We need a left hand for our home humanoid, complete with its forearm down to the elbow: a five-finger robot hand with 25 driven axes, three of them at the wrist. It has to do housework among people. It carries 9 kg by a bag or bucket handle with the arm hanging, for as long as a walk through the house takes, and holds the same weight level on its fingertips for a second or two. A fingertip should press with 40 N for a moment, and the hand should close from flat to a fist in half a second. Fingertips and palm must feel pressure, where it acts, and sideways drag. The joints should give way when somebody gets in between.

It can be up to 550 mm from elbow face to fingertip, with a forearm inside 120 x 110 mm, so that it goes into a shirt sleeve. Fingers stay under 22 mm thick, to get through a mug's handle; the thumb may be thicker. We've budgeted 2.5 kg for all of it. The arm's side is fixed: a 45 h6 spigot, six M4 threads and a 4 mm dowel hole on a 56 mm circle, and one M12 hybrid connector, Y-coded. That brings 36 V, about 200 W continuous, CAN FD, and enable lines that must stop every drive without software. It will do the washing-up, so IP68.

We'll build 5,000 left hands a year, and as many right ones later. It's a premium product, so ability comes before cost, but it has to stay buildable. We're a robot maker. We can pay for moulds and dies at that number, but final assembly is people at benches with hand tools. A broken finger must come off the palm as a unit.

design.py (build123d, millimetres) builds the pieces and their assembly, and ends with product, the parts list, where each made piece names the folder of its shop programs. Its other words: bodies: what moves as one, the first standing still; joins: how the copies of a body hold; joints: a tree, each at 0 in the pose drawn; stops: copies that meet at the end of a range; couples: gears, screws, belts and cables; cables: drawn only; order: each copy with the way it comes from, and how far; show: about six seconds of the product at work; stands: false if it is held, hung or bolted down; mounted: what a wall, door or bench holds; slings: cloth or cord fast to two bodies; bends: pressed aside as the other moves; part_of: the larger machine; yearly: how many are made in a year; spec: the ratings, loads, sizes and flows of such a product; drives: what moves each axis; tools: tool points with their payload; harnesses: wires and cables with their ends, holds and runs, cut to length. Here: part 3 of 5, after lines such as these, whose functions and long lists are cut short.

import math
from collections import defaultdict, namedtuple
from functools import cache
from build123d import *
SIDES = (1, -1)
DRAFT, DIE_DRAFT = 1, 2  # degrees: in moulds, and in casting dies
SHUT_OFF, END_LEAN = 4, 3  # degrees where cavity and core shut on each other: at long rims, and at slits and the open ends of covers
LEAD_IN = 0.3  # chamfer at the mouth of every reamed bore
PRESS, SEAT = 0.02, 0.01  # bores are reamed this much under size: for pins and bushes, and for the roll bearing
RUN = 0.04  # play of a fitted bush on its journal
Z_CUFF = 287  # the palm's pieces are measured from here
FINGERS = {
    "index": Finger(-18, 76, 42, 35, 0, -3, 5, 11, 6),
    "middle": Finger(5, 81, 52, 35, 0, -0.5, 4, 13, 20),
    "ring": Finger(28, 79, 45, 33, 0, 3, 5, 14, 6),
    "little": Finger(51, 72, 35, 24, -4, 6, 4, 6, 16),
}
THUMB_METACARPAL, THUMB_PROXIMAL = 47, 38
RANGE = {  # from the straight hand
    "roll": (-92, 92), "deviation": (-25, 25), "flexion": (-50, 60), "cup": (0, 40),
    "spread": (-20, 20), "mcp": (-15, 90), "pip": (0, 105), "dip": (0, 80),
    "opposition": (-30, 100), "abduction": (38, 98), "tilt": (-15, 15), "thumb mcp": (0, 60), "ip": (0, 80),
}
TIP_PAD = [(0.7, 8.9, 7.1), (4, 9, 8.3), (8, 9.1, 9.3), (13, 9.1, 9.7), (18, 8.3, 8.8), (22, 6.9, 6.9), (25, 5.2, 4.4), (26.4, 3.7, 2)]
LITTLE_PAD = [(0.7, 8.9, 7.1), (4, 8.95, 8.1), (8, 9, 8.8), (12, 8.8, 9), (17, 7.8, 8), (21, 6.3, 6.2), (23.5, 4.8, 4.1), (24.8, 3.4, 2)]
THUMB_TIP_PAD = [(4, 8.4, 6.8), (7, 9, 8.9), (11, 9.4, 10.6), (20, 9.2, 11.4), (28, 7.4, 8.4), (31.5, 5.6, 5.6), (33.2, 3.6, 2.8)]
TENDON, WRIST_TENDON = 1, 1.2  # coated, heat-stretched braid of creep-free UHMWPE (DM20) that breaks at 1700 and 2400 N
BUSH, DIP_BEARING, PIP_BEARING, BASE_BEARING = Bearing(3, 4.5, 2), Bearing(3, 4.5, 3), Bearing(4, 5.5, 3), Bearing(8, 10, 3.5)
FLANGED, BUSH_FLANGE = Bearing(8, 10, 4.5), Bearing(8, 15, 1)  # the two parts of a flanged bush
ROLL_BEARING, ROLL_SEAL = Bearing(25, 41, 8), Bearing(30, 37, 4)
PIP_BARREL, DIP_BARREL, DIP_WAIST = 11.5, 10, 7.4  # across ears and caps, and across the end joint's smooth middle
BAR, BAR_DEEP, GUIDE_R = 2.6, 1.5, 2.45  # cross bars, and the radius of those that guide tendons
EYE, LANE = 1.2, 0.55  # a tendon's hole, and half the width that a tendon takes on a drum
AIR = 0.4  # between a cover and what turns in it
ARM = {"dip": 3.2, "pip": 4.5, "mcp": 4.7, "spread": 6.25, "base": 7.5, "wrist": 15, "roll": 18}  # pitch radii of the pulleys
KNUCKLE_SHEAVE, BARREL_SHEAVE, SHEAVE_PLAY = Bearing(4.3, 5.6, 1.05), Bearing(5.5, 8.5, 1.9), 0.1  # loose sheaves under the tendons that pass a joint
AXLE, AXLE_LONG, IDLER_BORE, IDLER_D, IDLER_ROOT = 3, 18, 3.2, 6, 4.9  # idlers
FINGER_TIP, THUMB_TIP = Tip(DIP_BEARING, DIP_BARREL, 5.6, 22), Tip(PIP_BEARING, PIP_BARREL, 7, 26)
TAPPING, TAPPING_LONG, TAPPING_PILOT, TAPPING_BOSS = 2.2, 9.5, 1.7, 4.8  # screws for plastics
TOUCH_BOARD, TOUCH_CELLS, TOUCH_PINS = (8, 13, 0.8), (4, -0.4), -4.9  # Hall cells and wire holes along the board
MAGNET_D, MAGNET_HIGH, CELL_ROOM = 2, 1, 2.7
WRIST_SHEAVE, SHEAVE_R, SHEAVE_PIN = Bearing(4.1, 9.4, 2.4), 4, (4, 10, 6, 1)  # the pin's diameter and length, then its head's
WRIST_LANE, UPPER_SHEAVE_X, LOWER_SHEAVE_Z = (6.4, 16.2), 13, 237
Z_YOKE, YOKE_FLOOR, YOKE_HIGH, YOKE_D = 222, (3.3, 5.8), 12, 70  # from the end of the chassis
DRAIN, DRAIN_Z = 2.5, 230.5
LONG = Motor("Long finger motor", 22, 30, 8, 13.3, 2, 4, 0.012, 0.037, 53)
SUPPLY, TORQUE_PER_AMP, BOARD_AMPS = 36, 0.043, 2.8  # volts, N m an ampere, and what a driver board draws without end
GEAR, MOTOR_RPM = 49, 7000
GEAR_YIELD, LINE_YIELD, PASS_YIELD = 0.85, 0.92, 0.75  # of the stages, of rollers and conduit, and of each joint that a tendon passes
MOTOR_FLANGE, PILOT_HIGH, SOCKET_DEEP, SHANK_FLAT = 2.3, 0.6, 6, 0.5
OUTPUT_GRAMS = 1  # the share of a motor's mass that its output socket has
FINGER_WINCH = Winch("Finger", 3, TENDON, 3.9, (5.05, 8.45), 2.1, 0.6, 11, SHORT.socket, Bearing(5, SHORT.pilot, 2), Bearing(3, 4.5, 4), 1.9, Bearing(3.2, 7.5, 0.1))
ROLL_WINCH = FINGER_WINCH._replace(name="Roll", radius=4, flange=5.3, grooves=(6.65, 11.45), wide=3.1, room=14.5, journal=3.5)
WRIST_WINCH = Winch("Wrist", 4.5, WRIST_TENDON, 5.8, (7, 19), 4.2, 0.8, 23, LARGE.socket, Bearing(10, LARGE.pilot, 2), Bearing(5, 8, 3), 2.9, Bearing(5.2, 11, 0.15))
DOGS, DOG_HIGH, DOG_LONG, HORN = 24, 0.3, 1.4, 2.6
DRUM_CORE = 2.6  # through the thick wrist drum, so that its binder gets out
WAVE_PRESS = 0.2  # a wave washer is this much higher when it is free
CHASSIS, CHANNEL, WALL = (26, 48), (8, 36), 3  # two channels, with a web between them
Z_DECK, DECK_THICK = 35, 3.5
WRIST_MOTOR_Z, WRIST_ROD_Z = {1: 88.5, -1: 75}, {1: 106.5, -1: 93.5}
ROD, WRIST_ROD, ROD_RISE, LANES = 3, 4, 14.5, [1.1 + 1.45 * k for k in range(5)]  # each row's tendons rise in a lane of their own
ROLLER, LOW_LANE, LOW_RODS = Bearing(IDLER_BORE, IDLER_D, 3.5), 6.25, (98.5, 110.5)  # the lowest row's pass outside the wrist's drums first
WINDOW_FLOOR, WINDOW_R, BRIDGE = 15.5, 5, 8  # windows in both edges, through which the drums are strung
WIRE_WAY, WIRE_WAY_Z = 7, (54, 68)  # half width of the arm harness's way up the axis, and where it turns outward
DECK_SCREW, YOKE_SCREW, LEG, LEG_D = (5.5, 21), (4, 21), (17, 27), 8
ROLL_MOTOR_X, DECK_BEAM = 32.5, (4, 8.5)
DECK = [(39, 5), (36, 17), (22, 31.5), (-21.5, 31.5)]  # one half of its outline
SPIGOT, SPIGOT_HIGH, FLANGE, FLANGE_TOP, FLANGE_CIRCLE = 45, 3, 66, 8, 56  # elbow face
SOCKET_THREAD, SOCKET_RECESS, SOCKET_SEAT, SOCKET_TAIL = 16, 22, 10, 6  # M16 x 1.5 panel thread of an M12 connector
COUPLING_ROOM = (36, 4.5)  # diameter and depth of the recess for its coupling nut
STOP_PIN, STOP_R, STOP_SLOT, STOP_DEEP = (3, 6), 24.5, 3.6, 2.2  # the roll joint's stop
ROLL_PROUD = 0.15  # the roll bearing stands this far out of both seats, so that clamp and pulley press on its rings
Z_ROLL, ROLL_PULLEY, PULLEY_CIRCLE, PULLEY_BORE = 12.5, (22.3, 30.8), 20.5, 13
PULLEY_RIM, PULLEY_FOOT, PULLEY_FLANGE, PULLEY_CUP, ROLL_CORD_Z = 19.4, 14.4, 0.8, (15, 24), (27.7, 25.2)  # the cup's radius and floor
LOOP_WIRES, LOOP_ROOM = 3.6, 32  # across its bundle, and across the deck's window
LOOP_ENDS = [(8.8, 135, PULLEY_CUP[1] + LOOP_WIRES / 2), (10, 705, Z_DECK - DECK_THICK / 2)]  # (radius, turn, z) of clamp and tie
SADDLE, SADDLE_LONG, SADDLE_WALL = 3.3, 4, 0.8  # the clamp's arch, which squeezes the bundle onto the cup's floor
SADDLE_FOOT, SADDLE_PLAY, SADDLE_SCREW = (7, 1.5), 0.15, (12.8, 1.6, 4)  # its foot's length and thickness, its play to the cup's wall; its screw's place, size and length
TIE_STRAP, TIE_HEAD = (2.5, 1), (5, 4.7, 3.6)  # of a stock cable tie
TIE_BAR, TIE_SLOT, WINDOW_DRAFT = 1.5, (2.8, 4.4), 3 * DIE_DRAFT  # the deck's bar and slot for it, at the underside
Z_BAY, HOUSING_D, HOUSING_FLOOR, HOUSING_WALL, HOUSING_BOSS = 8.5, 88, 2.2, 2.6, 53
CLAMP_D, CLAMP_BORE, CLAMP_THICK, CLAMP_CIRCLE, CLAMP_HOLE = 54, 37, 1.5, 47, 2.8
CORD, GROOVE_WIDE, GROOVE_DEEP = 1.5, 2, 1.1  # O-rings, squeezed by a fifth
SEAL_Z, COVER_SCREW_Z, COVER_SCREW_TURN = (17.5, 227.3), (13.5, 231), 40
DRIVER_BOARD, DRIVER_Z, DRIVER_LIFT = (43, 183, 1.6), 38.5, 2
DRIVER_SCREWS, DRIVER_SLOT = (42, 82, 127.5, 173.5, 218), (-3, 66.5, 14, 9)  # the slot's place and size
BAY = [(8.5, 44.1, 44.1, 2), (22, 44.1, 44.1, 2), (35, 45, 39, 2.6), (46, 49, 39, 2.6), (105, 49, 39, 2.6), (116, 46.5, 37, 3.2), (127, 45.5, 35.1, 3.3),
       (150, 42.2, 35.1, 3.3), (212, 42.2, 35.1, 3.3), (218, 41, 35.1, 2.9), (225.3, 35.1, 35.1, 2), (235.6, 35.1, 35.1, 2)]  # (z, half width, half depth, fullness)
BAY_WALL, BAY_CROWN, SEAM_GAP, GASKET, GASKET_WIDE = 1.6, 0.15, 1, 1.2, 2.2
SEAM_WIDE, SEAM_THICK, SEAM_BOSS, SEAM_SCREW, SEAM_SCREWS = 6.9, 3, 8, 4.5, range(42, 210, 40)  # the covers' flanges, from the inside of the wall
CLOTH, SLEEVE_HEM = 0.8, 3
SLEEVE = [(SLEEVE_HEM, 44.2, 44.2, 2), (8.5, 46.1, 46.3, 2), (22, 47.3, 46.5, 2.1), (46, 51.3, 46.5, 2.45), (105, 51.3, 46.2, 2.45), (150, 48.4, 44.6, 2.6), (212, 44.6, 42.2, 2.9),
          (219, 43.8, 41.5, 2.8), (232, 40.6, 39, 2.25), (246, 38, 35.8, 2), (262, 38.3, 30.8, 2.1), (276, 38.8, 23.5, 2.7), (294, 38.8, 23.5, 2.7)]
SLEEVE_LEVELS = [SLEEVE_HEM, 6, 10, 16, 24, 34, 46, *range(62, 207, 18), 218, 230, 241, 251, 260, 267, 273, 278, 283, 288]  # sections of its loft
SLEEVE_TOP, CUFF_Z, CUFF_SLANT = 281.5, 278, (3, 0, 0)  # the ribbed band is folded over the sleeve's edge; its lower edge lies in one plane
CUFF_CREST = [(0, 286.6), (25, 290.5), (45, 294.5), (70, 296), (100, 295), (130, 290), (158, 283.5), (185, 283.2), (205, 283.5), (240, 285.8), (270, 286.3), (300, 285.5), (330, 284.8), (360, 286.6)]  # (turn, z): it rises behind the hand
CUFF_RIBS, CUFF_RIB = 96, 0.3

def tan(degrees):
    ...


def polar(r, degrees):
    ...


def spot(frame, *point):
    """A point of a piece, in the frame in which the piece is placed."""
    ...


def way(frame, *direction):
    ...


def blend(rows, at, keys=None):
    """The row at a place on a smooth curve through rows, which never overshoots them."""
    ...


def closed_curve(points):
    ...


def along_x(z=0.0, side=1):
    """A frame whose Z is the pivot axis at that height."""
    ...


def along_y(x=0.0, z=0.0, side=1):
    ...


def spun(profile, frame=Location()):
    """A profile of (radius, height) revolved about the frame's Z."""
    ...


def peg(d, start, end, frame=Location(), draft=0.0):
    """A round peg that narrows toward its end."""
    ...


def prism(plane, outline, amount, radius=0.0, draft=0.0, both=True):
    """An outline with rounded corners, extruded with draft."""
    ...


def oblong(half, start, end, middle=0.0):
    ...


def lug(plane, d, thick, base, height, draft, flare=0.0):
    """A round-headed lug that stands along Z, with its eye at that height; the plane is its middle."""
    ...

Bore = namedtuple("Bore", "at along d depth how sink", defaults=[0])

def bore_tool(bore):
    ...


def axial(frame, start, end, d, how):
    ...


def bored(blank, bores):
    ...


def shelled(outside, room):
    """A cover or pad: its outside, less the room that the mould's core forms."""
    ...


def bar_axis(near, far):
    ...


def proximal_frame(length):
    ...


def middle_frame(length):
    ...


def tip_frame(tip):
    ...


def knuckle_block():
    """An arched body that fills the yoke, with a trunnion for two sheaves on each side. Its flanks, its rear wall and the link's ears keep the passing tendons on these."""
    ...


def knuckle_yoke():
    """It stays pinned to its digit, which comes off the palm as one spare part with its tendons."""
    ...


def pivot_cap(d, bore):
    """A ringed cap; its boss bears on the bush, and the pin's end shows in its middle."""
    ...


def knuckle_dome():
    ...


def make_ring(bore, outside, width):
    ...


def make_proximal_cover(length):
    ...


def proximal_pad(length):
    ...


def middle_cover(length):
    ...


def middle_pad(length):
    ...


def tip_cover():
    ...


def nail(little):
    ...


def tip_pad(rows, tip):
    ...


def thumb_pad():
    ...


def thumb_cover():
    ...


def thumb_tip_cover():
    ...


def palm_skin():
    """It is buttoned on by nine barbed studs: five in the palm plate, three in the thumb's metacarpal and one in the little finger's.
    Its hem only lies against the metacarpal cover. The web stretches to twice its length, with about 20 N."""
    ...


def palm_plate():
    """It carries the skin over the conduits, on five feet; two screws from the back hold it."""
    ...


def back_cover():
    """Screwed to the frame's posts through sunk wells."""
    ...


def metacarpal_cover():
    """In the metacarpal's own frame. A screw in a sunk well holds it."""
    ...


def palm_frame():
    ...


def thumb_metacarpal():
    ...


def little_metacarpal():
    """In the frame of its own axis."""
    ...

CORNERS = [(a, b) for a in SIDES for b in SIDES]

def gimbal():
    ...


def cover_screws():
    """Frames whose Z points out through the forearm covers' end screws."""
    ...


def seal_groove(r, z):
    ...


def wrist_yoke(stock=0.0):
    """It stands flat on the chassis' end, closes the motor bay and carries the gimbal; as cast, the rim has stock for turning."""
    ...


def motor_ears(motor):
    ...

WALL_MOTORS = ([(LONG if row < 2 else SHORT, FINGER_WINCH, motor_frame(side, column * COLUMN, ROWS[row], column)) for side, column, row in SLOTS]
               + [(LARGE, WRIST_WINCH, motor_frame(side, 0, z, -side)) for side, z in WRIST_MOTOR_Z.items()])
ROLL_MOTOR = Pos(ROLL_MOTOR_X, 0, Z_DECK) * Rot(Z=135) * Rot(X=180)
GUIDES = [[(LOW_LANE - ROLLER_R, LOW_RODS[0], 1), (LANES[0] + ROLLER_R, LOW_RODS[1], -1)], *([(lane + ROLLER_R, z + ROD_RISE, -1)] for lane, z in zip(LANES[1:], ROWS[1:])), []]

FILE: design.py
RODS = {ROD: [(column * y, z) for column in SIDES for row in GUIDES for y, z, _ in row],
        WRIST_ROD: [(column * (WRIST_LANE[1] - SHEAVE_R), z) for column in SIDES for z in WRIST_ROD_Z.values()]}
WEB_HALF = CHASSIS[0] / 2 - WALL - CHANNEL[0]
WINDOWS = [(low + BRIDGE / 2, high - BRIDGE / 2) for low, high in zip(DRIVER_SCREWS, DRIVER_SCREWS[1:])]
Pocket = namedtuple("Pocket", "half start end radius depth")
EDGE_POCKETS = [*(Pocket(WEB_HALF + CHANNEL[0], *span, WINDOW_R, CHASSIS[1] / 2 - WINDOW_FLOOR) for span in WINDOWS), Pocket(WINDOW_R + 1, *WIRE_WAY_Z, WINDOW_R, CHASSIS[1] / 2 - WIRE_WAY + 2)]
WIRE_POCKET = Pocket(WIRE_WAY, Z_DECK - WINDOW_R - 1, WIRE_WAY_Z[1], WINDOW_R, CHASSIS[0] / 2 + WEB_HALF + 0.5)  # through the +X wall and the web


def chassis_sections():
    """Outline and channels of the extrusion, with their corner radii."""
    (wide, long), (room, deep) = CHASSIS, CHANNEL
    return [(oblong(wide / 2, -long / 2, long / 2), 0.5), *((oblong(room / 2, -deep / 2, deep / 2, side * (WEB_HALF + room / 2)), 1) for side in SIDES)]


def wall_holes(side):
    """Holes (y, z) that are cut from one side, by (diameter, kind, depth); the two seats of a winch are in line."""
    holes, past_web = defaultdict(list), CHASSIS[0] / 2 + WEB_HALF
    for motor, winch, frame in WALL_MOTORS:
        if frame.position.X * side > 0:
            axis = spot(frame, 0, 0, 0)[1:]
            holes[motor.pilot, "ream", WALL].append(axis)
            if winch == WRIST_WINCH:
                holes[math.ceil(2 * winch.flange), "drill", past_web].append(axis)
                holes[winch.far.outside, "ream", CHASSIS[0]].append(axis)
            elif side < 0:
                holes[winch.far.outside, "ream", past_web].append(axis)
            holes[motor.screw, "tap", WALL + 1] += [spot(frame, x, y, 0)[1:] for x, y in motor_ears(motor)]
    if side > 0:
        holes.update({(d, "ream", CHASSIS[0]): places for d, places in RODS.items()})
    return holes


CHASSIS_LONG = Z_YOKE - Z_DECK
CHASSIS_BORES = [*(axial(Pos(a * x, b * y, 0), end, end + depth, 3, "tap") for (x, y), end, depth in ((DECK_SCREW, 0, 7.5), (YOKE_SCREW, CHASSIS_LONG, -7.5)) for a, b in CORNERS),
                 *(axial(along_y(0, z - Z_DECK, side), CHASSIS[1] / 2, CHASSIS[1] / 2 - 5.2, 2.5, "tap") for side in SIDES for z in DRIVER_SCREWS)]


def make_chassis():
    """An extrusion with two channels: motors outside, winches and tendons inside, boards over the windows in its edges."""
    faces = [(Plane((CHASSIS[0] / 2, 0, 0), (0, 1, 0), (1, 0, 0)), [WIRE_POCKET]), *((Plane((0, side * CHASSIS[1] / 2, 0), (-side, 0, 0), (0, side, 0)), EDGE_POCKETS) for side in SIDES)]
    with BuildPart() as chassis:
        for k, (outline, radius) in enumerate(chassis_sections()):
            add(prism(Plane.XY, outline, CHASSIS_LONG, radius, both=False), mode=Mode.SUBTRACT if k else Mode.ADD)
        for face, pockets in faces:
            for p in pockets:
                add(prism(face, oblong(p.half, p.start - Z_DECK, p.end - Z_DECK), -p.depth, p.radius, both=False), mode=Mode.SUBTRACT)
        for side in SIDES:
            add([bore_tool(Bore((side * CHASSIS[0] / 2, y, z - Z_DECK), (-side, 0, 0), d - PRESS * (kind == "ream"), depth, "tap" if kind == "tap" else "drill"))
                 for (d, kind, depth), holes in wall_holes(side).items() for y, z in holes], mode=Mode.SUBTRACT)
        add([bore_tool(bore) for bore in CHASSIS_BORES], mode=Mode.SUBTRACT)
    return chassis.part


def roller_outside():
    r, root, wide = ROLLER.outside / 2, IDLER_ROOT / 2, ROLLER.width
    return spun([(0, 0), (r, 0.05), (r, 0.5), (root, 1), (root, wide - 1), (r, wide - 0.5), (r, wide - 0.05), (0, wide)])


def make_guide_roller():
    return shelled(roller_outside(), peg(ROLLER.bore, -1, ROLLER.width + 1))


def dog_faces(winch):
    """Where the faces of drum and spool stand, from which their dogs rise."""
    middle = sum(winch.grooves) / 2
    return middle - DOG_HIGH / 2, middle + DOG_HIGH / 2


def reel(winch, k):
    """Profile points of the drum's (0) or the spool's (1) groove."""
    barrel, low, high = winch.radius - winch.cord / 2, winch.grooves[k] - winch.wide / 2, winch.grooves[k] + winch.wide / 2
    return [(winch.flange, low), (barrel, low), (barrel, high), (winch.flange, high)]


def dogs(winch, k):
    pitch, outer = 360 / DOGS, winch.flange - 0.05
    half = 0.24 * pitch
    return [prism(Plane.XY.offset(dog_faces(winch)[0]), [polar(r, (n + k / 2) * pitch + turn) for r, turn in ((outer - DOG_LONG, -half), (outer, -half), (outer, half), (outer - DOG_LONG, half))], DOG_HIGH, both=False)
            for n in range(DOGS)]


def horn(winch, z):
    """Two notches in a cheek. The tendon is hitched round the horn between them, behind 0.7 of a dead turn; at the wrist, a turn and a half."""
    root = math.sqrt((winch.radius - 0.1) ** 2 - (HORN / 2) ** 2)
    return [prism(Plane.XY.offset(z), oblong(0.4 * winch.cord, root, winch.flange + 1, side * (HORN / 2 + 0.4 * winch.cord)), winch.cheek, both=False) for side in SIDES]


def shank(d, start, end):
    """A shaft with a flat."""
    return shelled(peg(d, start, end), prism(Plane.XY.offset(start), oblong(d, d / 2 - SHANK_FLAT, d), end - start, both=False))


def make_drum(winch, stock=0.0):
    """It runs in a bush at each end, so the motor's hub only turns it. One tendon winds on it, and the other on its spool. As sintered, journals and shank have stock."""
    neck, shoulder = PILOT_HIGH + 0.05, PILOT_HIGH + winch.near.width
    near, far, face, end = winch.near.bore / 2 + stock, winch.far.bore / 2 + stock, dog_faces(winch)[0], winch.room + winch.journal
    cheek, start, collar = reel(winch, 0)[0][1] - winch.cheek, neck + 0.5 - SOCKET_DEEP, winch.near.bore / 2 + 0.4
    with BuildPart() as drum:
        add(spun([(0, neck), (near - LEAD_IN, neck), (near, neck + LEAD_IN), (near, shoulder), (collar, shoulder), (collar, cheek), (winch.flange, cheek), *reel(winch, 0),
                  (winch.flange, face), (far, face), (far, end - LEAD_IN), (far - LEAD_IN, end), (0, end)]))
        add([shank(winch.shank - RUN / 2 + 2 * stock, start, neck), *dogs(winch, 0)])
        add(horn(winch, cheek), mode=Mode.SUBTRACT)
        if winch == WRIST_WINCH:
            add([peg(DRUM_CORE, mouth, (start + end) / 2, draft=DRAFT / 2) for mouth in (start, end)], mode=Mode.SUBTRACT)
    return drum.part


def make_spool(winch):
    """A wave washer keeps its dogs in the drum's. To set the tension, a fork lifts it and holds it while the motor winds up: 60 N in the hand, 250 N at the wrist."""
    bore, face, cheek = (winch.far.bore + SHEAVE_PLAY) / 2, dog_faces(winch)[1], reel(winch, 1)[-1][1]
    with BuildPart() as spool:
        add(spun([(bore, face), (winch.flange, face), *reel(winch, 1), (winch.flange, cheek + winch.cheek), (bore, cheek + winch.cheek)]))
        add(dogs(winch, 1))
        add(horn(winch, cheek), mode=Mode.SUBTRACT)
    return spool.part


LEGS = [(a * LEG[0], b * LEG[1]) for a, b in CORNERS]
Z_CLAMP = Z_ROLL + ROLL_BEARING.width
Z_SEATS = Z_CLAMP - ROLL_PROUD
LOOP_CLAMP, LOOP_TIE = Rot(Z=LOOP_ENDS[0][1]) * Pos(0, 0, PULLEY_CUP[1]), Rot(Z=LOOP_ENDS[1][1])  # X points to the hold, and Y along the wires


def loop_window():
    """The coil's upper turn swings in it. The tie goes round the bar between its flat and a slot."""
    underside, bar = Plane(LOOP_TIE * Pos(0, 0, -DECK_THICK)), LOOP_ENDS[1][0] + LOOP_WIRES / 2
    with BuildPart() as window:
        with BuildSketch(underside) as outline:
            Circle(LOOP_ROOM / 2)
            with Locations((bar, 0)):
                Rectangle(LOOP_ROOM, LOOP_ROOM, align=(Align.MIN, Align.CENTER), mode=Mode.SUBTRACT)
            fillet(outline.vertices().group_by(Axis.X)[-1], 3)
            with Locations((bar + TIE_BAR + TIE_SLOT[0] / 2, 0)):
                RectangleRounded(*TIE_SLOT, 0.8)
        extrude(outline.sketch, DECK_THICK, taper=WINDOW_DRAFT)
    return window.part


@cache
def deck():
    """It stands on four legs over the roll pulley, and carries the chassis and the roll motor; its top is z = 0."""
    with BuildPart() as plate:
        add(prism(Plane.XY, DECK + [(x, -y) for x, y in DECK[::-1]], -DECK_THICK, 4, DIE_DRAFT, both=False))
        add([prism(Plane.XY, oblong(LEG[0], y - DECK_BEAM[0] / 2, y + DECK_BEAM[0] / 2), -DECK_BEAM[1], 1, DIE_DRAFT, both=False) for y in (LEG[1], -LEG[1])])
        for x, y in LEGS:
            add(peg(LEG_D, -1, Z_CLAMP - Z_DECK, Pos(x, y, 0), DIE_DRAFT))
            add(peg(4.3, Z_CLAMP - Z_DECK, 0, Pos(x, y, 0), DIE_DRAFT), mode=Mode.SUBTRACT)
        add(loop_window(), mode=Mode.SUBTRACT)
    return plate.part, [axial(Pos(ROLL_MOTOR_X, 0, 0), 0, -DECK_THICK, LONG.pilot, "ream"),
                        *(axial(Pos(*spot(ROLL_MOTOR, x, y, 0)[:2], 0), 0, -DECK_THICK, LONG.screw, "thread") for x, y in motor_ears(LONG)),
                        *(Bore((a * DECK_SCREW[0], b * DECK_SCREW[1], -DECK_THICK), (0, 0, 1), 3.2, DECK_THICK, "drill", 6.8) for a, b in CORNERS)]


CLAMP_SCREWS = [polar(CLAMP_CIRCLE / 2, 30 * k) for k in range(1, 12)]  # the roll drum takes the twelfth place
PULLEY_SCREWS = [polar(PULLEY_CIRCLE / 2, 22.5 + 45 * k) for k in range(8)]


def stop_slot():
    """The hub's stop pin runs in it, under the roll housing's floor."""
    swing = RANGE["roll"][1] - math.degrees((STOP_SLOT - STOP_PIN[0]) / 2 / STOP_R)
    with BuildPart() as slot:
        with BuildSketch(Plane.XY.offset(Z_BAY)) as arc:
            SlotArc(Edge.make_circle(STOP_R, start_angle=90 - swing, end_angle=90 + swing), STOP_SLOT)
        extrude(arc.sketch, STOP_DEEP)
    return slot.part


@cache
def roll_housing(stock=0.0):
    """The forearm's floor, with the seats of the roll bearing and its seal; as cast, these and the rim have stock."""
    r, floor, top, boss = HOUSING_D / 2, Z_BAY + HOUSING_FLOOR, Z_CLAMP + stock, HOUSING_BOSS / 2
    seat, seal = (ROLL_BEARING.outside - SEAT) / 2, ROLL_SEAL.outside / 2
    with BuildPart() as housing:
        add(spun([(seal - 2 * stock, Z_BAY), (r + 2 * stock, Z_BAY), (r + stock, top), (r - HOUSING_WALL, top), (r - HOUSING_WALL - 0.4, floor + 1), (r - HOUSING_WALL - 1.4, floor),
                  (boss + 2, floor), (boss + 0.5, floor + 1.5), (boss, Z_SEATS + stock), (seat - stock, Z_SEATS + stock), (seat - 2 * stock, Z_ROLL + stock), (seal - stock, Z_ROLL + stock)]))
        for x, y in LEGS:  # each with a rib to the boss
            add(peg(LEG_D - 1, floor - 1, top, Pos(x, y, 0), DIE_DRAFT))
            add(prism(Plane((0, 0, floor - 1), x_dir=(y, -x, 0), z_dir=(0, 0, 1)), oblong(1.5, boss - 1, math.hypot(x, y)), Z_CLAMP - floor - 1, 0, DIE_DRAFT, both=False))
        add(peg(LEG_D + 1, floor - 1, top, Pos(ROLL_MOTOR_X, 0, 0), DIE_DRAFT))  # for the roll drum's far bush
        for out in cover_screws():  # bosses that keep the covers' screws out of the sealed bay
            add(peg(LEG_D - 1, floor - 1, COVER_SCREW_Z[0] + 3, Pos(spot(out, 0, 0, r - 4)), DIE_DRAFT))
        add(stop_slot(), mode=Mode.SUBTRACT)
        if not stock:
            add(seal_groove(r, SEAL_Z[0]), mode=Mode.SUBTRACT)
    return housing.part, [*(axial(Pos(x, y, 0), Z_CLAMP, Z_CLAMP - 7, 3, "tap") for x, y in LEGS), *(axial(Pos(x, y, 0), Z_SEATS, Z_SEATS - 5.2, 2.5, "tap") for x, y in CLAMP_SCREWS),
                          axial(Pos(ROLL_MOTOR_X, 0, 0), Z_CLAMP, Z_CLAMP - ROLL_WINCH.far.width - 1, ROLL_WINCH.far.outside, "blind"),
                          *(axial(Pos(0, 0, COVER_SCREW_Z[0]) * out, r, r - 4.2, 2, "tap") for out in cover_screws())]


def make_bearing_clamp():
    with BuildPart() as ring:
        with BuildSketch():
            Circle(CLAMP_D / 2)
            Circle(CLAMP_BORE / 2, mode=Mode.SUBTRACT)
            with Locations(*CLAMP_SCREWS):
                Circle(CLAMP_HOLE / 2, mode=Mode.SUBTRACT)
        extrude(amount=CLAMP_THICK)
    return ring.part


HUB_BORES = [*(axial(Pos(*polar(FLANGE_CIRCLE / 2, 60 * k), 0), SPIGOT_HIGH, FLANGE_TOP, 4, "thread") for k in range(6)),
             axial(Pos(*polar(FLANGE_CIRCLE / 2, 30), 0), SPIGOT_HIGH, FLANGE_TOP, 4, "dowel"), axial(Pos(0, STOP_R, 0), FLANGE_TOP, SPIGOT_HIGH, STOP_PIN[0], "ream"),
             *(axial(Pos(x, y, 0), Z_SEATS, Z_SEATS - 5.5, 2.5, "tap") for x, y in PULLEY_SCREWS)]


def make_elbow_hub():
    seat, seal, spigot, (room, deep) = ROLL_BEARING.bore / 2, ROLL_SEAL.bore / 2, SPIGOT / 2, COUPLING_ROOM
    with BuildPart() as flange:
        add(spun([(SOCKET_RECESS / 2, deep), (room / 2, deep), (room / 2, 0), (spigot - 0.5, 0), (spigot, 0.5), (spigot, SPIGOT_HIGH), (FLANGE / 2, SPIGOT_HIGH), (FLANGE / 2, FLANGE_TOP), (seal, FLANGE_TOP),
                  (seal, Z_ROLL - LEAD_IN), (seal - LEAD_IN, Z_ROLL), (seat, Z_ROLL), (seat, Z_SEATS - LEAD_IN), (seat - LEAD_IN, Z_SEATS),
                  (SOCKET_THREAD / 2, Z_SEATS), (SOCKET_THREAD / 2, SOCKET_SEAT), (SOCKET_RECESS / 2, SOCKET_SEAT)]))
    return bored(flange.part, HUB_BORES)


PULLEY_BARREL = ARM["roll"] - TENDON / 2
PULLEY_BORES = [*(Bore((x, y, PULLEY_CUP[1]), (0, 0, -1), 2.7, PULLEY_CUP[1] - Z_CLAMP, "drill", 5.7) for x, y in PULLEY_SCREWS),
                *(Bore((-PULLEY_BARREL, 0, z), (1, 0, 0), EYE, PULLEY_BARREL - PULLEY_CUP[0], "drill", 2 * EYE) for z in ROLL_CORD_Z),
                axial(LOOP_CLAMP * Pos(SADDLE_SCREW[0], 0, 0), 0, Z_CLAMP - PULLEY_CUP[1], SADDLE_SCREW[1], "thread")]


def make_roll_pulley():
    """It stands still, and clamps the roll bearing's inner ring to the hub. Each cord passes its wall and ends in a stopper inside the cup."""
    (low, top), (cup, floor) = ROLL_PULLEY, PULLEY_CUP
    with BuildPart() as pulley:
        add(spun([(PULLEY_BORE / 2, Z_CLAMP), (PULLEY_FOOT, Z_CLAMP), (PULLEY_FOOT, low), (PULLEY_RIM, low), (PULLEY_RIM, low + PULLEY_FLANGE), (PULLEY_BARREL, low + PULLEY_FLANGE),
                  (PULLEY_BARREL, top - PULLEY_FLANGE), (PULLEY_RIM, top - PULLEY_FLANGE), (PULLEY_RIM, top), (cup, top), (cup, floor), (PULLEY_BORE / 2, floor)]))
    return bored(pulley.part, PULLEY_BORES)


def loop_clamp():
    """An arch over the wires, and a foot whose round back lies at the cup's wall, so that one screw holds it."""
    r, (long, thick), (place, screw, _) = LOOP_ENDS[0][0], SADDLE_FOOT, SADDLE_SCREW
    middle = Plane.XZ.shift_origin((r, 0, 0))
    with BuildPart() as outside:
        with BuildSketch() as foot:
            Circle(PULLEY_CUP[0] - SADDLE_PLAY)
            with Locations((r + SADDLE / 2 + SADDLE_WALL / 2, 0)):
                Rectangle(PULLEY_CUP[0], long, align=(Align.MIN, Align.CENTER), mode=Mode.INTERSECT)
            fillet(foot.vertices(), 0.8)
        extrude(foot.sketch, thick, taper=DRAFT)
        add(lug(middle, SADDLE + 2 * SADDLE_WALL, SADDLE_LONG, 0, SADDLE / 2, END_LEAN, DRAFT))
    with BuildPart() as room:
        add([lug(middle, SADDLE, long, -1, SADDLE / 2, DRAFT, DRAFT), peg(screw + 0.3, -1, thick + 1, Pos(place, 0, 0), DRAFT)])
    return outside.part, room.part


def make_loop_clamp():
    return shelled(*loop_clamp())


def oval(a, b, n, turn):
    """A point of a full ellipse."""
    c, s = polar(1, turn)
    r = (abs(c) ** n + abs(s) ** n) ** (-1 / n)
    return a * r * c, b * r * s


def arm_body(rows, grow, levels, ruled=False, crown=0.0):
    """The forearm's loft through full ellipses, grown by a wall; with a crown its flat sides fall away from the seam, for draft."""
    wires = []
    for z in levels:
        _, a, b, n = blend(rows, z)
        points = [Vector(*oval(a + grow, b + grow - crown * (n - 2) * (abs(turn) != 90), n, turn), z) for turn in range(-90, 270, 15)]
        wires.append(Wire([closed_curve(points)]))
    return Solid.make_loft(wires, ruled)


@cache
def bay():
    levels = [BAY[0][0] - 1, *(row[0] for row in BAY[1:-1]), BAY[-1][0] + 1]
    return [arm_body(BAY, wall, levels, True, BAY_CROWN) for wall in (BAY_WALL, 0)]


def seam_strip(inner, outer, rows):
    """An outline of (y, z) along the covers' seam, between two distances from the inside of the wall."""
    return [(b + inner, z) for z, _, b, _ in rows] + [(b + outer, z) for z, _, b, _ in rows[::-1]]


SEAM_ROWS = [row for before, row, after in zip(BAY, BAY[1:], BAY[2:]) if not before[2] == row[2] == after[2]]  # where the seam bends
SEAM_HOLES = [(b + (c - b) * (z - low) / (high - low) + SEAM_SCREW, z) for z in SEAM_SCREWS for (low, _, b, _), (high, _, c, _) in zip(BAY, BAY[1:]) if low <= z < high]
GASKET_OUTLINE = seam_strip(-0.1, GASKET_WIDE - 0.1, [BAY[0], *SEAM_ROWS, BAY[-1]])


def seam_gusset(side, rows):
    """A bevel in the corner between a cover's wall and its flange."""
    corners = [(SEAM_THICK - 0.2, BAY_WALL + 0.9), (SEAM_THICK + 1.4, BAY_WALL - 0.7), (SEAM_THICK - 0.2, BAY_WALL - 0.7)]
    return Solid.make_loft([Wire.make_polygon([(x, side * (b + y), z) for x, y in corners]) for z, _, b, _ in rows], ruled=True)


@cache
def forearm_cover():
    """The +X half. A flange along each seam is screwed to the other half; outside the gasket the two meet hard, which sets its squeeze."""
    start, end, far, seam = BAY[0][0] + 0.1, BAY[-1][0] - 0.1, 55, Plane.YZ.offset(SEAM_GAP / 2)
    lean, rows, boss = far * tan(END_LEAN), SEAM_ROWS[1:] + [BAY[-4]], TAPPING_BOSS / 2 - 0.2
    flange = [(b + BAY_WALL / 2, z) for z, _, b, _ in SEAM_ROWS + [BAY[-2]]] + [(b + SEAM_WIDE, z) for z, _, b, _ in rows[::-1]]
    with BuildPart() as outside:
        add(bay()[0])
        add(prism(Plane.XZ, [(SEAM_GAP / 2, start), (far, start + lean), (far, end - lean), (SEAM_GAP / 2, end)], far), mode=Mode.INTERSECT)
        for side in SIDES:
            add(prism(seam, [(side * y, z) for y, z in flange], SEAM_THICK - SEAM_GAP / 2, both=False))
            add(seam_gusset(side, rows))
            add(prism(seam, [(side * y, z) for y, z in seam_strip(GASKET_WIDE + 0.2, SEAM_WIDE, rows)], -SEAM_GAP / 2, both=False))
        add([prism(seam.offset(1), oblong(2 * boss, z - boss, z + boss, boss - y), SEAM_BOSS - 1 - SEAM_GAP / 2, 2, DRAFT, both=False) for y, z in SEAM_HOLES])
        add([peg(d, -1, long, Pos(0, side * y, 0) * along_x(z)) for y, z in SEAM_HOLES for side, d, long in ((1, TAPPING + 0.2, SEAM_THICK), (-1, TAPPING_PILOT, SEAM_BOSS))], mode=Mode.SUBTRACT)
    return outside.part, bay()[1]


COVER_SEATS = [(z, row[1] + BAY_WALL) for z, row in zip(COVER_SCREW_Z, (BAY[0], BAY[-1]))]
COVER_BORES = [*(Bore(spot(Pos(0, 0, z) * out, 0, 0, r), way(out, 0, 0, -1), 2.3, BAY_WALL + 0.5, "drill", 4.6) for z, r in COVER_SEATS for out in cover_screws()[:2]),
               Bore((COVER_SEATS[1][1], 0, DRAIN_Z), (-1, 0, 0), DRAIN, BAY_WALL + 0.5, "drill")]


def make_forearm_cover():
    return bored(shelled(*forearm_cover()), COVER_BORES)


def make_seam_gasket():
    return prism(Plane.YZ, GASKET_OUTLINE, GASKET / 2)


# ================================================================ sleeve and cuff
CUFF = Pos(0, 0, CUFF_Z) * Rot(*CUFF_SLANT)  # the band's lower edge
CUFF_BASE, CUFF_FORM = Plane(CUFF.inverse() * Pos(0, 0, CUFF_Z - 6)), 30  # foot and height of the last on which it is set


def sleeve_form(grow):
    return arm_body(SLEEVE, grow, SLEEVE_LEVELS)


def make_sleeve():
    with BuildPart() as sleeve:
        add(sleeve_form(CLOTH))
        add(peg(200, SLEEVE_HEM + 2 * CLOTH, SLEEVE_TOP), mode=Mode.INTERSECT)
        add(sleeve_form(0), mode=Mode.SUBTRACT)
    return sleeve.part


def cuff_ring(grow, turns):
    """Points round the wrist, so far outside the sleeve's inner face."""
    _, a, b, n = SLEEVE[-1]
    return [oval(a + grow, b + grow, n, turn) for turn in turns]


def cuff_wave(grow):
    """Points of the ribbed outline, four to a rib."""
    crest = 0.3 + 0.4 * grow / CLOTH  # its share of a rib's pitch
    rib = [(0, 1 - crest), (crest / 2, 1), (crest, 1 - crest), ((1 + crest) / 2, 0)]
    return [cuff_ring(CLOTH + grow + CUFF_RIB * up, [360 * (k + at - crest / 2) / CUFF_RIBS])[0] for k in range(CUFF_RIBS + 1) for at, up in rib]


def above_crest(drop):
    """All that lies above the band's fold."""
    turns = range(0, 360, 10)
    rims = [closed_curve([Vector(x, y, blend(CUFF_CREST, turn)[1] - drop) for (x, y), turn in zip(cuff_ring(grow, turns), turns)]) for grow in (-3, 5)]
    return Solid.extrude(Face.make_surface_from_curves(*rims), (0, 0, CUFF_FORM)).moved(CUFF.inverse())


def cuff_form(grow):
    """A ribbed ring with a waved top: the last, or with the cloth's thickness the band's outside."""
    wave = cuff_wave(grow)
    with BuildPart() as form:
        with BuildSketch(CUFF_BASE):
            with BuildLine():
                for k in range(0, 4 * CUFF_RIBS, 2):
                    ThreePointArc(*wave[k:k + 3])
            make_face()
            with BuildLine():
                add(closed_curve([Vector(point) for point in cuff_ring(-grow, range(0, 360, 15))]))
            make_face(mode=Mode.SUBTRACT)
        extrude(amount=CUFF_FORM)
        add(above_crest(CLOTH - grow), mode=Mode.SUBTRACT)
    return form.part


def make_cuff():
    with BuildPart() as cuff:
        add(cuff_form(CLOTH))
        add(peg(200, 0, CUFF_FORM), mode=Mode.INTERSECT)
        add(cuff_form(0), mode=Mode.SUBTRACT)
    return cuff.part


# ================================================================ bought parts
def make_bush(bearing):
    return make_ring(bearing.bore + RUN, bearing.outside, bearing.width)


def make_flanged_bush():
    """Its flange lies below z = 0."""
    bore, r, rim = (FLANGED.bore + RUN) / 2, FLANGED.outside / 2, BUSH_FLANGE.outside / 2
    return spun([(bore, -BUSH_FLANGE.width), (rim, -BUSH_FLANGE.width), (rim, 0), (r, 0), (r, FLANGED.width), (bore, FLANGED.width)])


def washer_high(winch):
    """A wave washer's height when it is free."""
    return round(winch.room - reel(winch, 1)[-1][1] - winch.cheek + WAVE_PRESS, 1)


def make_wave_washer(winch):
    """One wave, drawn free: its crest bears on the far bush, its rim on the spool, and the tendon's hitch lies under its arch."""
    (bore, outside, thick), high = winch.washer, washer_high(winch)
    r = outside / 2 + 0.05
    with BuildPart() as washer:
        with BuildSketch(Plane.XZ):
            with BuildLine():
                ThreePointArc((-r, 0), (0, high - thick), (r, 0))
                Line((r, 0), (r, thick))
                ThreePointArc((r, thick), (0, high), (-r, thick))
                Line((-r, thick), (-r, 0))
            make_face()
        extrude(amount=outside, both=True)
        add(make_ring(bore, outside, high + 2).moved(Pos(0, 0, -1)), mode=Mode.INTERSECT)
    return washer.part


def make_sheave_pin():
    d, long, head, high = SHEAVE_PIN
    return spun([(0, -long), (d / 2 - LEAD_IN, -long), (d / 2, LEAD_IN - long), (d / 2, 0), (head / 2, 0), (head / 2, high), (0, high)])


def make_race(bearing, inner):
    split = bearing.bore + (bearing.outside - bearing.bore) * 0.42
    return make_ring(bearing.bore, split, bearing.width) if inner else make_ring(split + 0.1, bearing.outside, bearing.width)


def make_pin(d, long):
    with BuildPart() as pin:
        add(peg(d, 0, long))
        chamfer(pin.edges().filter_by(GeomType.CIRCLE), d / 10)
    return pin.part


HEADS = {"ISO4762": {1.6: (3, 1.6), 2: (3.8, 2), 2.5: (4.5, 2.5), 3: (5.5, 3), 4: (7, 4)}, "ISO7380": {2.5: (4.7, 1.4)}, "ISO14585": {TAPPING: (4.2, 1.8)}}


def make_screw(standard, d, long):
    with BuildPart() as screw:
        if standard == "ISO10642":
            top = 0
            add(spun([(0, -long), (d / 2, -long), (d / 2, -0.62 * d), (1.12 * d, 0), (0, 0)]))
        else:
            head, top = HEADS[standard][d]
            edge = top * (0.1 if standard == "ISO4762" else 0.5)
            add(spun([(0, -long), (d / 2, -long), (d / 2, 0), (head / 2, 0), (head / 2, top - edge), (head / 2 - edge, top), (0, top)]))
        with BuildSketch(Plane.XY.offset(top)):
            RegularPolygon(0.4 * d, 6, major_radius=False)
        extrude(amount=-0.45 * d, mode=Mode.SUBTRACT)
    return screw.part


def make_lock_nut():
    with BuildPart() as nut:
        with BuildSketch():
            RegularPolygon(3.5, 6, major_radius=False)
        extrude(amount=3.2)
        add(peg(6.6, 3.2, 5, draft=15))
        add(peg(4, 0, 5), mode=Mode.SUBTRACT)
    return nut.part


def make_motor_case(motor):
    r = motor.d / 2
    with BuildPart() as case:
        add(spun([(0, -motor.long), (r - 1, -motor.long), (r, 1 - motor.long), (r, 0), (motor.pilot / 2 - 0.02, 0), (motor.pilot / 2 - 0.02, PILOT_HIGH), (0, PILOT_HIGH)]))
        with BuildSketch():
            SlotCenterToCenter(2 * motor.ears, 2.1 * motor.screw, rotation=45)
            with Locations(*motor_ears(motor)):
                Circle(motor.screw / 2 + 0.1, mode=Mode.SUBTRACT)
        extrude(amount=-MOTOR_FLANGE)
        add(peg(motor.socket + 2.1, -SOCKET_DEEP - 0.05, PILOT_HIGH), mode=Mode.SUBTRACT)
    return case.part


def make_motor_output(motor):
    """The last planet carrier's hub, whose socket has a flat for the drum's shank."""
    return shelled(peg(motor.socket + 2, -SOCKET_DEEP, PILOT_HIGH - 0.1), shank(motor.socket, PILOT_HIGH - SOCKET_DEEP, PILOT_HIGH))


def make_o_ring(bore):
    with BuildPart() as ring:
        Torus((bore + CORD) / 2, CORD / 2)
    return ring.part


def make_cable_tie():
    """Drawn tight round the wires, which run along Y, and round the deck's bar. Its head lies on the deck, and its tail is cut off."""
    (wide, thick), r, foot = TIE_STRAP, DECK_THICK / 2, LOOP_WIRES / 2 + TIE_BAR
    top = foot + DECK_THICK * tan(WINDOW_DRAFT)
    with BuildPart() as tie:
        with BuildSketch(Plane.XZ) as strap:
            with BuildLine():
                Polyline((0, -r), (foot, -r), (top, r), (0, r))
                ThreePointArc((0, r), (-r, 0), (0, -r))
            bight = make_face()
            offset(amount=thick)
            add(bight, mode=Mode.SUBTRACT)
        extrude(strap.sketch, wide / 2, both=True)
        add(prism(Plane.XY.offset(r), oblong(TIE_HEAD[0] / 2, -TIE_HEAD[1] / 2, TIE_HEAD[1] / 2, top + thick / 2), TIE_HEAD[2], 1, both=False))
    return tie.part


SOCKET_PINS = [*((*polar(2.7, turn), 0.6) for turn in (135, 165, 195, 225)), *((*polar(2.7, turn), 1) for turn in (285, 335, 25, 75))]  # (x, y, diameter): 1 to 4 for data, 5 to 8 for power


def make_arm_connector():
    """M12 hybrid panel plug, Y-coded (IEC 61076-2-113), with an M12 x 1 barrel and a key; its flange seats on z = 0."""
    mouth, floor = 0.2 - SOCKET_SEAT, -1
    with BuildPart() as plug:
        add(spun([(0, mouth), (6, mouth), (6, floor), (10, floor), (10, 0), (SOCKET_THREAD / 2, 0), (SOCKET_THREAD / 2, SOCKET_TAIL), (0, SOCKET_TAIL)]))
        with BuildSketch():
            RegularPolygon(7, 6, major_radius=False)
        extrude(amount=-3)
        add(peg(8.4, mouth, floor), mode=Mode.SUBTRACT)
        add([peg(1.4, mouth + 1, floor, Pos(0, 4.2, 0)), *(peg(d, mouth + 2.5, floor, Pos(x, y, 0)) for x, y, d in SOCKET_PINS)])
    return plug.part


# ================================================================ the made pieces, by name
def make_index_proximal_frame():
    return bored(*proximal_frame(FINGERS["index"].proximal))


def make_index_proximal_cover():
    return make_proximal_cover(FINGERS["index"].proximal)


def make_index_proximal_pad():
    return shelled(*proximal_pad(FINGERS["index"].proximal))


def make_middle_proximal_frame():
    return bored(*proximal_frame(FINGERS["middle"].proximal))


def make_middle_proximal_cover():
    return make_proximal_cover(FINGERS["middle"].proximal)


def make_middle_proximal_pad():
    return shelled(*proximal_pad(FINGERS["middle"].proximal))


def make_ring_proximal_frame():
    return bored(*proximal_frame(FINGERS["ring"].proximal))


def make_ring_proximal_cover():
    return make_proximal_cover(FINGERS["ring"].proximal)


def make_ring_proximal_pad():
    return shelled(*proximal_pad(FINGERS["ring"].proximal))


def make_little_proximal_frame():
    return bored(*proximal_frame(FINGERS["little"].proximal))


def make_little_proximal_cover():
    return make_proximal_cover(FINGERS["little"].proximal)


def make_little_proximal_pad():
    return shelled(*proximal_pad(FINGERS["little"].proximal))


def make_long_middle_frame():
    return bored(*middle_frame(FINGERS["middle"].middle))


def make_long_middle_cover():
    return shelled(*middle_cover(FINGERS["middle"].middle))

def make_long_middle_pad():
    return shelled(*middle_pad(FINGERS["middle"].middle))


def make_ring_middle_frame():
    return bored(*middle_frame(FINGERS["ring"].middle))


def make_ring_middle_cover():
    return shelled(*middle_cover(FINGERS["ring"].middle))


def make_ring_middle_pad():
    return shelled(*middle_pad(FINGERS["ring"].middle))


def make_little_middle_frame():
    return bored(*middle_frame(FINGERS["little"].middle))


def make_little_middle_cover():
    return shelled(*middle_cover(FINGERS["little"].middle))


def make_little_middle_pad():
    return shelled(*middle_pad(FINGERS["little"].middle))


def make_tip_frame():
    return bored(*tip_frame(FINGER_TIP))


def make_tip_cover():
    return shelled(*tip_cover())


def make_tip_pad():
    return shelled(*tip_pad(TIP_PAD, FINGER_TIP))


def make_little_tip_pad():
    return shelled(*tip_pad(LITTLE_PAD, FINGER_TIP))


def make_nail():
    return shelled(*nail(False))


def make_little_nail():
    return shelled(*nail(True))


def make_thumb_proximal_frame():
    return bored(*proximal_frame(THUMB_PROXIMAL))


def make_thumb_proximal_cover():
    return shelled(*thumb_cover())


def make_thumb_proximal_pad():
    return shelled(*thumb_pad())


def make_thumb_tip_frame():
    return bored(*tip_frame(THUMB_TIP))


def make_thumb_tip_cover():
    return shelled(*thumb_tip_cover())


def make_thumb_tip_pad():
    return shelled(*tip_pad(THUMB_TIP_PAD, THUMB_TIP))


def make_knuckle_block():
    return bored(*knuckle_block())


def make_knuckle_yoke():
    return bored(*knuckle_yoke())


def make_knuckle_dome():
    return bored(*knuckle_dome())


def make_large_cap():
    return bored(*pivot_cap(PIP_BARREL, PIP_BEARING.bore))


def make_small_cap():
    return bored(*pivot_cap(DIP_BARREL, DIP_BEARING.bore))


def make_knuckle_cap():
    return bored(*pivot_cap(PIP_BARREL, BUSH.bore))


def make_palm_skin():
    return shelled(*palm_skin())


def make_palm_plate():
    return shelled(*palm_plate())


def make_back_cover():
    return shelled(*back_cover())


def make_metacarpal_cover():
    return shelled(*metacarpal_cover())


def make_palm_frame():
    return bored(*palm_frame())


def make_thumb_metacarpal():
    return bored(*thumb_metacarpal())


def make_little_metacarpal():
    return bored(*little_metacarpal())


def make_gimbal():
    return bored(*gimbal())


def make_wrist_yoke():
    return bored(*wrist_yoke())


def make_deck():
    return bored(*deck())


def make_roll_housing():
    return bored(*roll_housing())


def make_finger_drum():
    return make_drum(FINGER_WINCH)


def make_finger_spool():
    return make_spool(FINGER_WINCH)


def make_roll_drum():
    return make_drum(ROLL_WINCH)


def make_roll_spool():
    return make_spool(ROLL_WINCH)


def make_wrist_drum():
    return make_drum(WRIST_WINCH)


def make_wrist_spool():
    return make_spool(WRIST_WINCH)


# ================================================================ the pieces and where each copy goes
BRIGHT, DARK, TAUPE, KNIT, BRAID = "polished stainless steel", "#3d3d3d rubber", "#8d857b plastic", "#766e68 fabric", "#c9c9c4 fabric cord"
PIECES, PLACES, BODIES = {}, defaultdict(list), {"elbow": []}
JOINS, JOINTS, STOPS, COUPLES, DRIVES, CABLES, BENDS, SLINGS, TOOLS, ORDER = ([] for _ in range(10))
UP, DOWN, FRONT, BACK = (0, 0, 1), (0, 0, -1), (0, -1, 0), (0, 1, 0)
HAND = Pos(0, 0, Z_CUFF)


def tidy(values):
    return [round(v, 4) + 0.0 for v in values]


def made(name, material, finish):
    PIECES.setdefault(name, {"folder": name.lower().replace(" ", "_"), "material": material, "finish": finish})
    return name


def sintered(name):
    return made(name, "stainless steel 17-4PH", BRIGHT)


def roller(name):
    return made(name, "PEEK", "black plastic")


def sheave(name):
    return made(name, "nickel silver", "nickel")


def cast(name):
    return made(name, "aluminium A380", "dark grey paint")


def bought(name, sold_as, **words):
    PIECES.setdefault(name, {"bought": sold_as, **words})
    return name


def put(steps, name, body, place, comes=UP, travel=20, **joins):
    """Places a copy and lists its step; it comes from that way of its own frame, and is joined as the further words say."""
    PLACES[name].append(place)
    copy = f"{name}-{len(PLACES[name])}"
    BODIES.setdefault(body, []).append(copy)
    steps.append({"put": [copy], **({"from": tidy(way(place, *comes)), "travel": travel} if steps else {})})
    JOINS.extend([copy, other, kind] for kind, other in joins.items())
    return copy


def put_with(steps, name, body, place, **joins):
    """A copy that goes in at the same step as the one before."""
    copy = put([], name, body, place, **joins)
    steps[-1]["put"].append(copy)
    return copy


def put_all(steps, name, body, places, comes=UP, travel=20, **joins):
    """Copies of one piece; those that come from the same way go in at one step."""
    for k, place in enumerate(places):
        if k and math.dist(way(place, *comes), way(places[k - 1], *comes)) < 0.001:
            put_with(steps, name, body, place, **joins)
        else:
            put(steps, name, body, place, comes, travel, **joins)


def put_group(steps, name, group, comes, travel=40):
    steps += [{"group": name, "steps": group}, {"put": ["@" + name], **({"from": tidy(comes), "travel": travel} if steps else {})}]


def put_screws(steps, body, standard, d, long, places):
    size = f"M{d}x{long}"
    kind = {"ISO4762": "Screw", "ISO7380": "Button screw", "ISO10642": "Countersunk screw"}[standard]
    name = bought(f"{kind} {size}", f"{standard} {size}", finish="stainless steel")  # with a locking and sealing patch
    put_all(steps, name, body, places, travel=long + 20)


def put_tapping_screws(steps, body, places):
    put_all(steps, bought("Tapping screw", f"TAPPING {TAPPING}x{TAPPING_LONG}", finish="stainless steel"), body, places, travel=60)


def put_pin(steps, body, d, long, place, into):
    return put(steps, bought(f"Pin {d}x{long}", f"ISO2338 {d}x{long}", finish=BRIGHT), body, place, travel=long + 10, press=into)


def put_bushes(steps, bearing, body, places, housing, comes=UP, travel=12, bronze=False):
    size = "x".join(map(str, bearing))
    kind, material, finish = ("oiled sintered bronze", "sintered bronze", "bronze") if bronze else ("PTFE-lined stainless plain", "stainless steel 316", "stainless steel")
    name = bought("Bush" if bearing == BUSH else f"Bush {size}", f"{kind} bush {size.replace('x', ' x ')}", material=material, finish=finish)
    put_all(steps, name, body, places, comes, travel, press=housing)


def put_flanged_bush(steps, body, place, housing, out):
    """It comes in sideways, and is then drawn into its seat."""
    name = bought("Flanged bush", "flanged composite bush 8 x 10 x 5.5, flange 15, stainless back", material="stainless steel 316", finish="stainless steel")
    copy = put([], name, body, place, press=housing)
    steps.append({"put": [copy], "path": [tidy(way(place, 0, 0, -FLANGED.width - 0.3)), tidy(Vector(out) * 30)]})


def put_grommet(steps, name, size, body, place, housing):
    sold_as = f"cable sealing insert {size.outside} x {size.width}, bore {size.bore}"
    put(steps, bought(name, sold_as, material="rubber NBR", finish="black rubber"), body, place, press=housing)


def put_touch_board(steps, body, place, carrier):
    return put(steps, made("Touch board", "FR4", "green plastic"), body, place, glue=carrier)


def put_with_magnets(steps, name, body, place, cells, travel=25, **joins):
    """A silicone piece with a magnet over each Hall cell; silicone is bonded with primer and RTV."""
    group = []
    soft = put(group, made(name, "silicone", DARK), body, place, **joins)
    for y in TOUCH_CELLS:
        put(group, bought("Magnet", f"MAGNET {MAGNET_D}x{MAGNET_HIGH}"), body, cells * Pos(0, y, CELL_ROOM), DOWN, travel, glue=soft)
    put_group(steps, f"{body} silicone", group, way(place, *FRONT), travel)
    return soft


def hinge(name, on, moves, frame, axis, kind=None, posed=0):
    limits = {"range": [end - posed for end in RANGE[kind]]} if kind else {}
    JOINTS.append({"name": name, "type": "hinge", "on": on, "moves": moves, "at": tidy(frame.position), "axis": tidy(way(frame, *axis)), **limits})


def cord(d, finish, points):
    """A tendon or conduit through points (body, place)."""
    places = [Vector(p) for _, p in points]
    legs = [(b - a).normalized() for a, b in zip(places, places[1:])]
    spans = [(b - a).length for a, b in zip(places, places[1:])]
    ways = [legs[0], *((u * p + v * q).normalized() for u, v, p, q in zip(legs, legs[1:], spans, spans[1:])), legs[-1]]
    CABLES.append({"d": d, "finish": finish, "through": [[body, tidy(p), tidy(w)] for (body, p), w in zip(points, ways)]})


def on(body, frame, *points):
    return [(body, spot(frame, *p)) for p in points]


def wrap(x, r, turns, z=0.0):
    """Points round a pivot at that height; 0 degrees is the palm side and 90 the way to the fingertip."""
    return [(x, -c, z + h) for c, h in (polar(r + 0.05, turn) for turn in turns)]


def behind(x, near, far, z=0.0):
    """Points over the back of a guide bar."""
    return wrap(x, GUIDE_R + TENDON / 2, (230, 180) if near > 0 else (180, 130), z + bar_axis(near, far))


def belt(*wheels):
    """Points of a taut cord past wheels (u, v, radius); the radius is positive where the cord passes on the right."""
    points = []
    for (a, b, r), (c, d, s) in zip(wheels, wheels[1:]):
        turn = math.degrees(math.atan2(d - b, c - a) - math.acos((r - s) / math.dist((a, b), (c, d))))
        for u, v, radius in ((a, b, r), (c, d, s)):
            here = tuple(Vector(u, v) + polar(radius, turn))[:2]
            if not points or math.dist(here, points[-1]) > 0.5:
                points.append(here)
    return points


Winder = namedtuple("Winder", "motor winch frame case output")
WINDERS = {}


def amps(torque):
    return round(torque / TORQUE_PER_AMP, 2)


def put_winch(steps, joint, winch, frame):
    rotor, group, high = f"{joint} drum", [], washer_high(winch)
    put(group, made(f"{winch.name} drum", "stainless steel 17-4PH", "stainless steel"), rotor, frame)
    put(group, made(f"{winch.name} spool", "stainless steel 17-4PH", "stainless steel"), rotor, frame)
    sold_as = f"single-wave (curved) spring washer {' x '.join(map(str, winch.washer))}, {high} high"
    washer = bought(f"Wave washer {winch.far.bore}", sold_as, material="stainless spring steel 301", finish="stainless steel", flexible=True)
    put(group, washer, rotor, frame * Pos(0, 0, winch.room - high))
    put_group(steps, f"{joint} winch", group, way(frame, *DOWN), winch.room + 10)
    hinge(rotor, "forearm", rotor, frame, UP)


def put_motor(steps, joint, motor, winch, frame):
    sold_as = (f"brushless servo gear motor {motor.d} x {motor.long}, {SUPPLY} V, {amps(motor.rated)} A, two planetary stages {GEAR}:1, "
               f"{motor.rated * GEAR * GEAR_YIELD:.2f} N m at the output, multi-turn absolute encoder and winding thermistor")
    case = put(steps, bought(motor.name, sold_as, material="steel", finish="blackened steel", grams=motor.grams - OUTPUT_GRAMS), "forearm", frame, DOWN)
    output = put_with(steps, bought(f"{motor.name} output", sold_as, material="steel", finish="ground steel", grams=OUTPUT_GRAMS), f"{joint} drum", frame)
    put_screws(steps, "forearm", "ISO4762", motor.screw, 5, [frame * Pos(x, y, -MOTOR_FLANGE) * Rot(X=180) for x, y in motor_ears(motor)])
    WINDERS[joint] = Winder(motor, winch, frame, case, output)


def drive(joint, arm, partner=None, passes=0, most=math.inf, least=None):
    """The joint's ratings follow from motor, gear, the two radii and the joints that its tendons pass; a partner's motor pulls with it.
    Where the arm changes along the range, the least one counts."""
    w = WINDERS[joint]
    ratio = round(arm / w.winch.radius, 4)
    gain = (2 if partner else 1) * GEAR * GEAR_YIELD * LINE_YIELD * PASS_YIELD ** passes * (least or arm) / w.winch.radius
    # A drum also turns with its partner's joint and with each joint that its tendons pass
    COUPLES.append({"follows": f"{joint} drum", "drive": joint, "ratio": ratio, "cable": True})
    DRIVES.append({"joint": joint, "by": [w.case, w.output], "rated": round(min(w.motor.rated * gain, most), 2), "peak": round(min(w.motor.peak * gain, most), 2),
                   "speed": round(MOTOR_RPM * 6 / GEAR / ratio), "brake": False, **({"with": partner} if partner else {})})


# ---------------------------------------------------------------- elbow and roll joint
def build_roll():
    hub_copy = put(ORDER, made("Elbow hub", "aluminium 7075-T6", "aluminium"), "elbow", Location())
    stop = put_pin(ORDER, "elbow", *STOP_PIN, Pos(0, STOP_R, Z_BAY + STOP_DEEP - AIR - STOP_PIN[1]), hub_copy)
    threads = [{"male": True, "d": SOCKET_THREAD, "pitch": 1.5, "from": [0, 0, 0], "to": [0, 0, SOCKET_TAIL]}]
    sold_as = "sealed circular connector M12 hybrid, Y-coded, 4 power and 4 data pins, panel, with potted leads, 50 V 6 A"
    put(ORDER, bought("Arm connector", sold_as, material="brass", finish="nickel", grams=18, threads=threads), "elbow", Pos(0, 0, SOCKET_SEAT), DOWN)
    group = []
    housing = put(group, cast("Roll housing"), "forearm", Location())
    put(group, bought("Roll seal", "shaft seal 30 x 37 x 4", material="rubber NBR", finish="black rubber"), "forearm", Pos(0, 0, Z_BAY), DOWN, press=housing)
    size, words = "x".join(map(str, ROLL_BEARING)), dict(material="stainless steel 420", finish="ground steel")
    put(group, bought(f"Outer ring {size}", f"crossed roller bearing {size}", **words), "forearm", Pos(0, 0, Z_ROLL), travel=12, press=housing)
    put_with(group, bought(f"Inner ring {size}", f"crossed roller bearing {size}", **words), "elbow", Pos(0, 0, Z_ROLL))
    put(group, made("Bearing clamp", "stainless spring steel 301", "stainless steel"), "forearm", Pos(0, 0, Z_CLAMP))
    put_screws(group, "forearm", "ISO7380", 2.5, 5, [Pos(x, y, Z_CLAMP + CLAMP_THICK) for x, y in CLAMP_SCREWS])
    put_bushes(group, ROLL_WINCH.far, "forearm", [ROLL_MOTOR * Pos(0, 0, ROLL_WINCH.room)], housing, DOWN)
    put_group(ORDER, "roll housing", group, UP)
    put(ORDER, made("Roll pulley", "aluminium 7075-T6", "aluminium"), "elbow", Location())
    put_screws(ORDER, "elbow", "ISO10642", 2.5, 8, [Pos(x, y, PULLEY_CUP[1] - 0.05) for x, y in PULLEY_SCREWS])
    put(ORDER, made("Loop clamp", "acetal (POM)", "black plastic"), "elbow", LOOP_CLAMP)
    put_screws(ORDER, "elbow", "ISO4762", *SADDLE_SCREW[1:], [LOOP_CLAMP * Pos(SADDLE_SCREW[0], 0, SADDLE_FOOT[1])])
    put_winch(ORDER, "wrist roll", ROLL_WINCH, ROLL_MOTOR)
    hinge("wrist roll", "elbow", "forearm", Pos(0, 0, Z_ROLL), UP, "roll")
    STOPS.extend({"joint": "wrist roll", "at": end, "between": [housing, stop]} for end in RANGE["roll"])
    return hub_copy


# ---------------------------------------------------------------- motor bay
# Which joint each of the 22 places drives, from the elbow upward
SLOT_JOINTS = ["palm cup", "thumb abduction", "thumb opposition", "ring pip", "middle pip", "index pip", "little pip", "middle dip", "thumb ip", "thumb tilt",
               "middle mcp", "middle spread", "thumb mcp", "index dip", "ring spread", "ring mcp", "index spread", "index mcp", "little spread", "little mcp", "ring dip", "little dip"]
BASE_JOINTS = ["thumb opposition", "thumb abduction", "palm cup"]
DRIVER_FRAMES = {face: Rot(Z=90 + 90 * face) * Pos(0, -CHASSIS[1] / 2 - DRIVER_LIFT, DRIVER_Z) * Rot(X=90) for face in SIDES}
DRIVERS = {}


def put_wheels(steps, name, size, lanes, y, z):
    """The rollers or the sheave of one rod; they come in through the nearest window."""
    low, high = next(span for span in WINDOWS if span[1] > z)
    aim = min(max(z, low + BRIDGE + WINDOW_R), high - BRIDGE - WINDOW_R)
    out = Vector(math.copysign(CHANNEL[1] / 2, y) - y, aim - z).normalized()
    put_all(steps, name, "forearm", [Pos(x - size.width / 2, y, 0) * along_x(z) for x in lanes], tuple(out), 40)
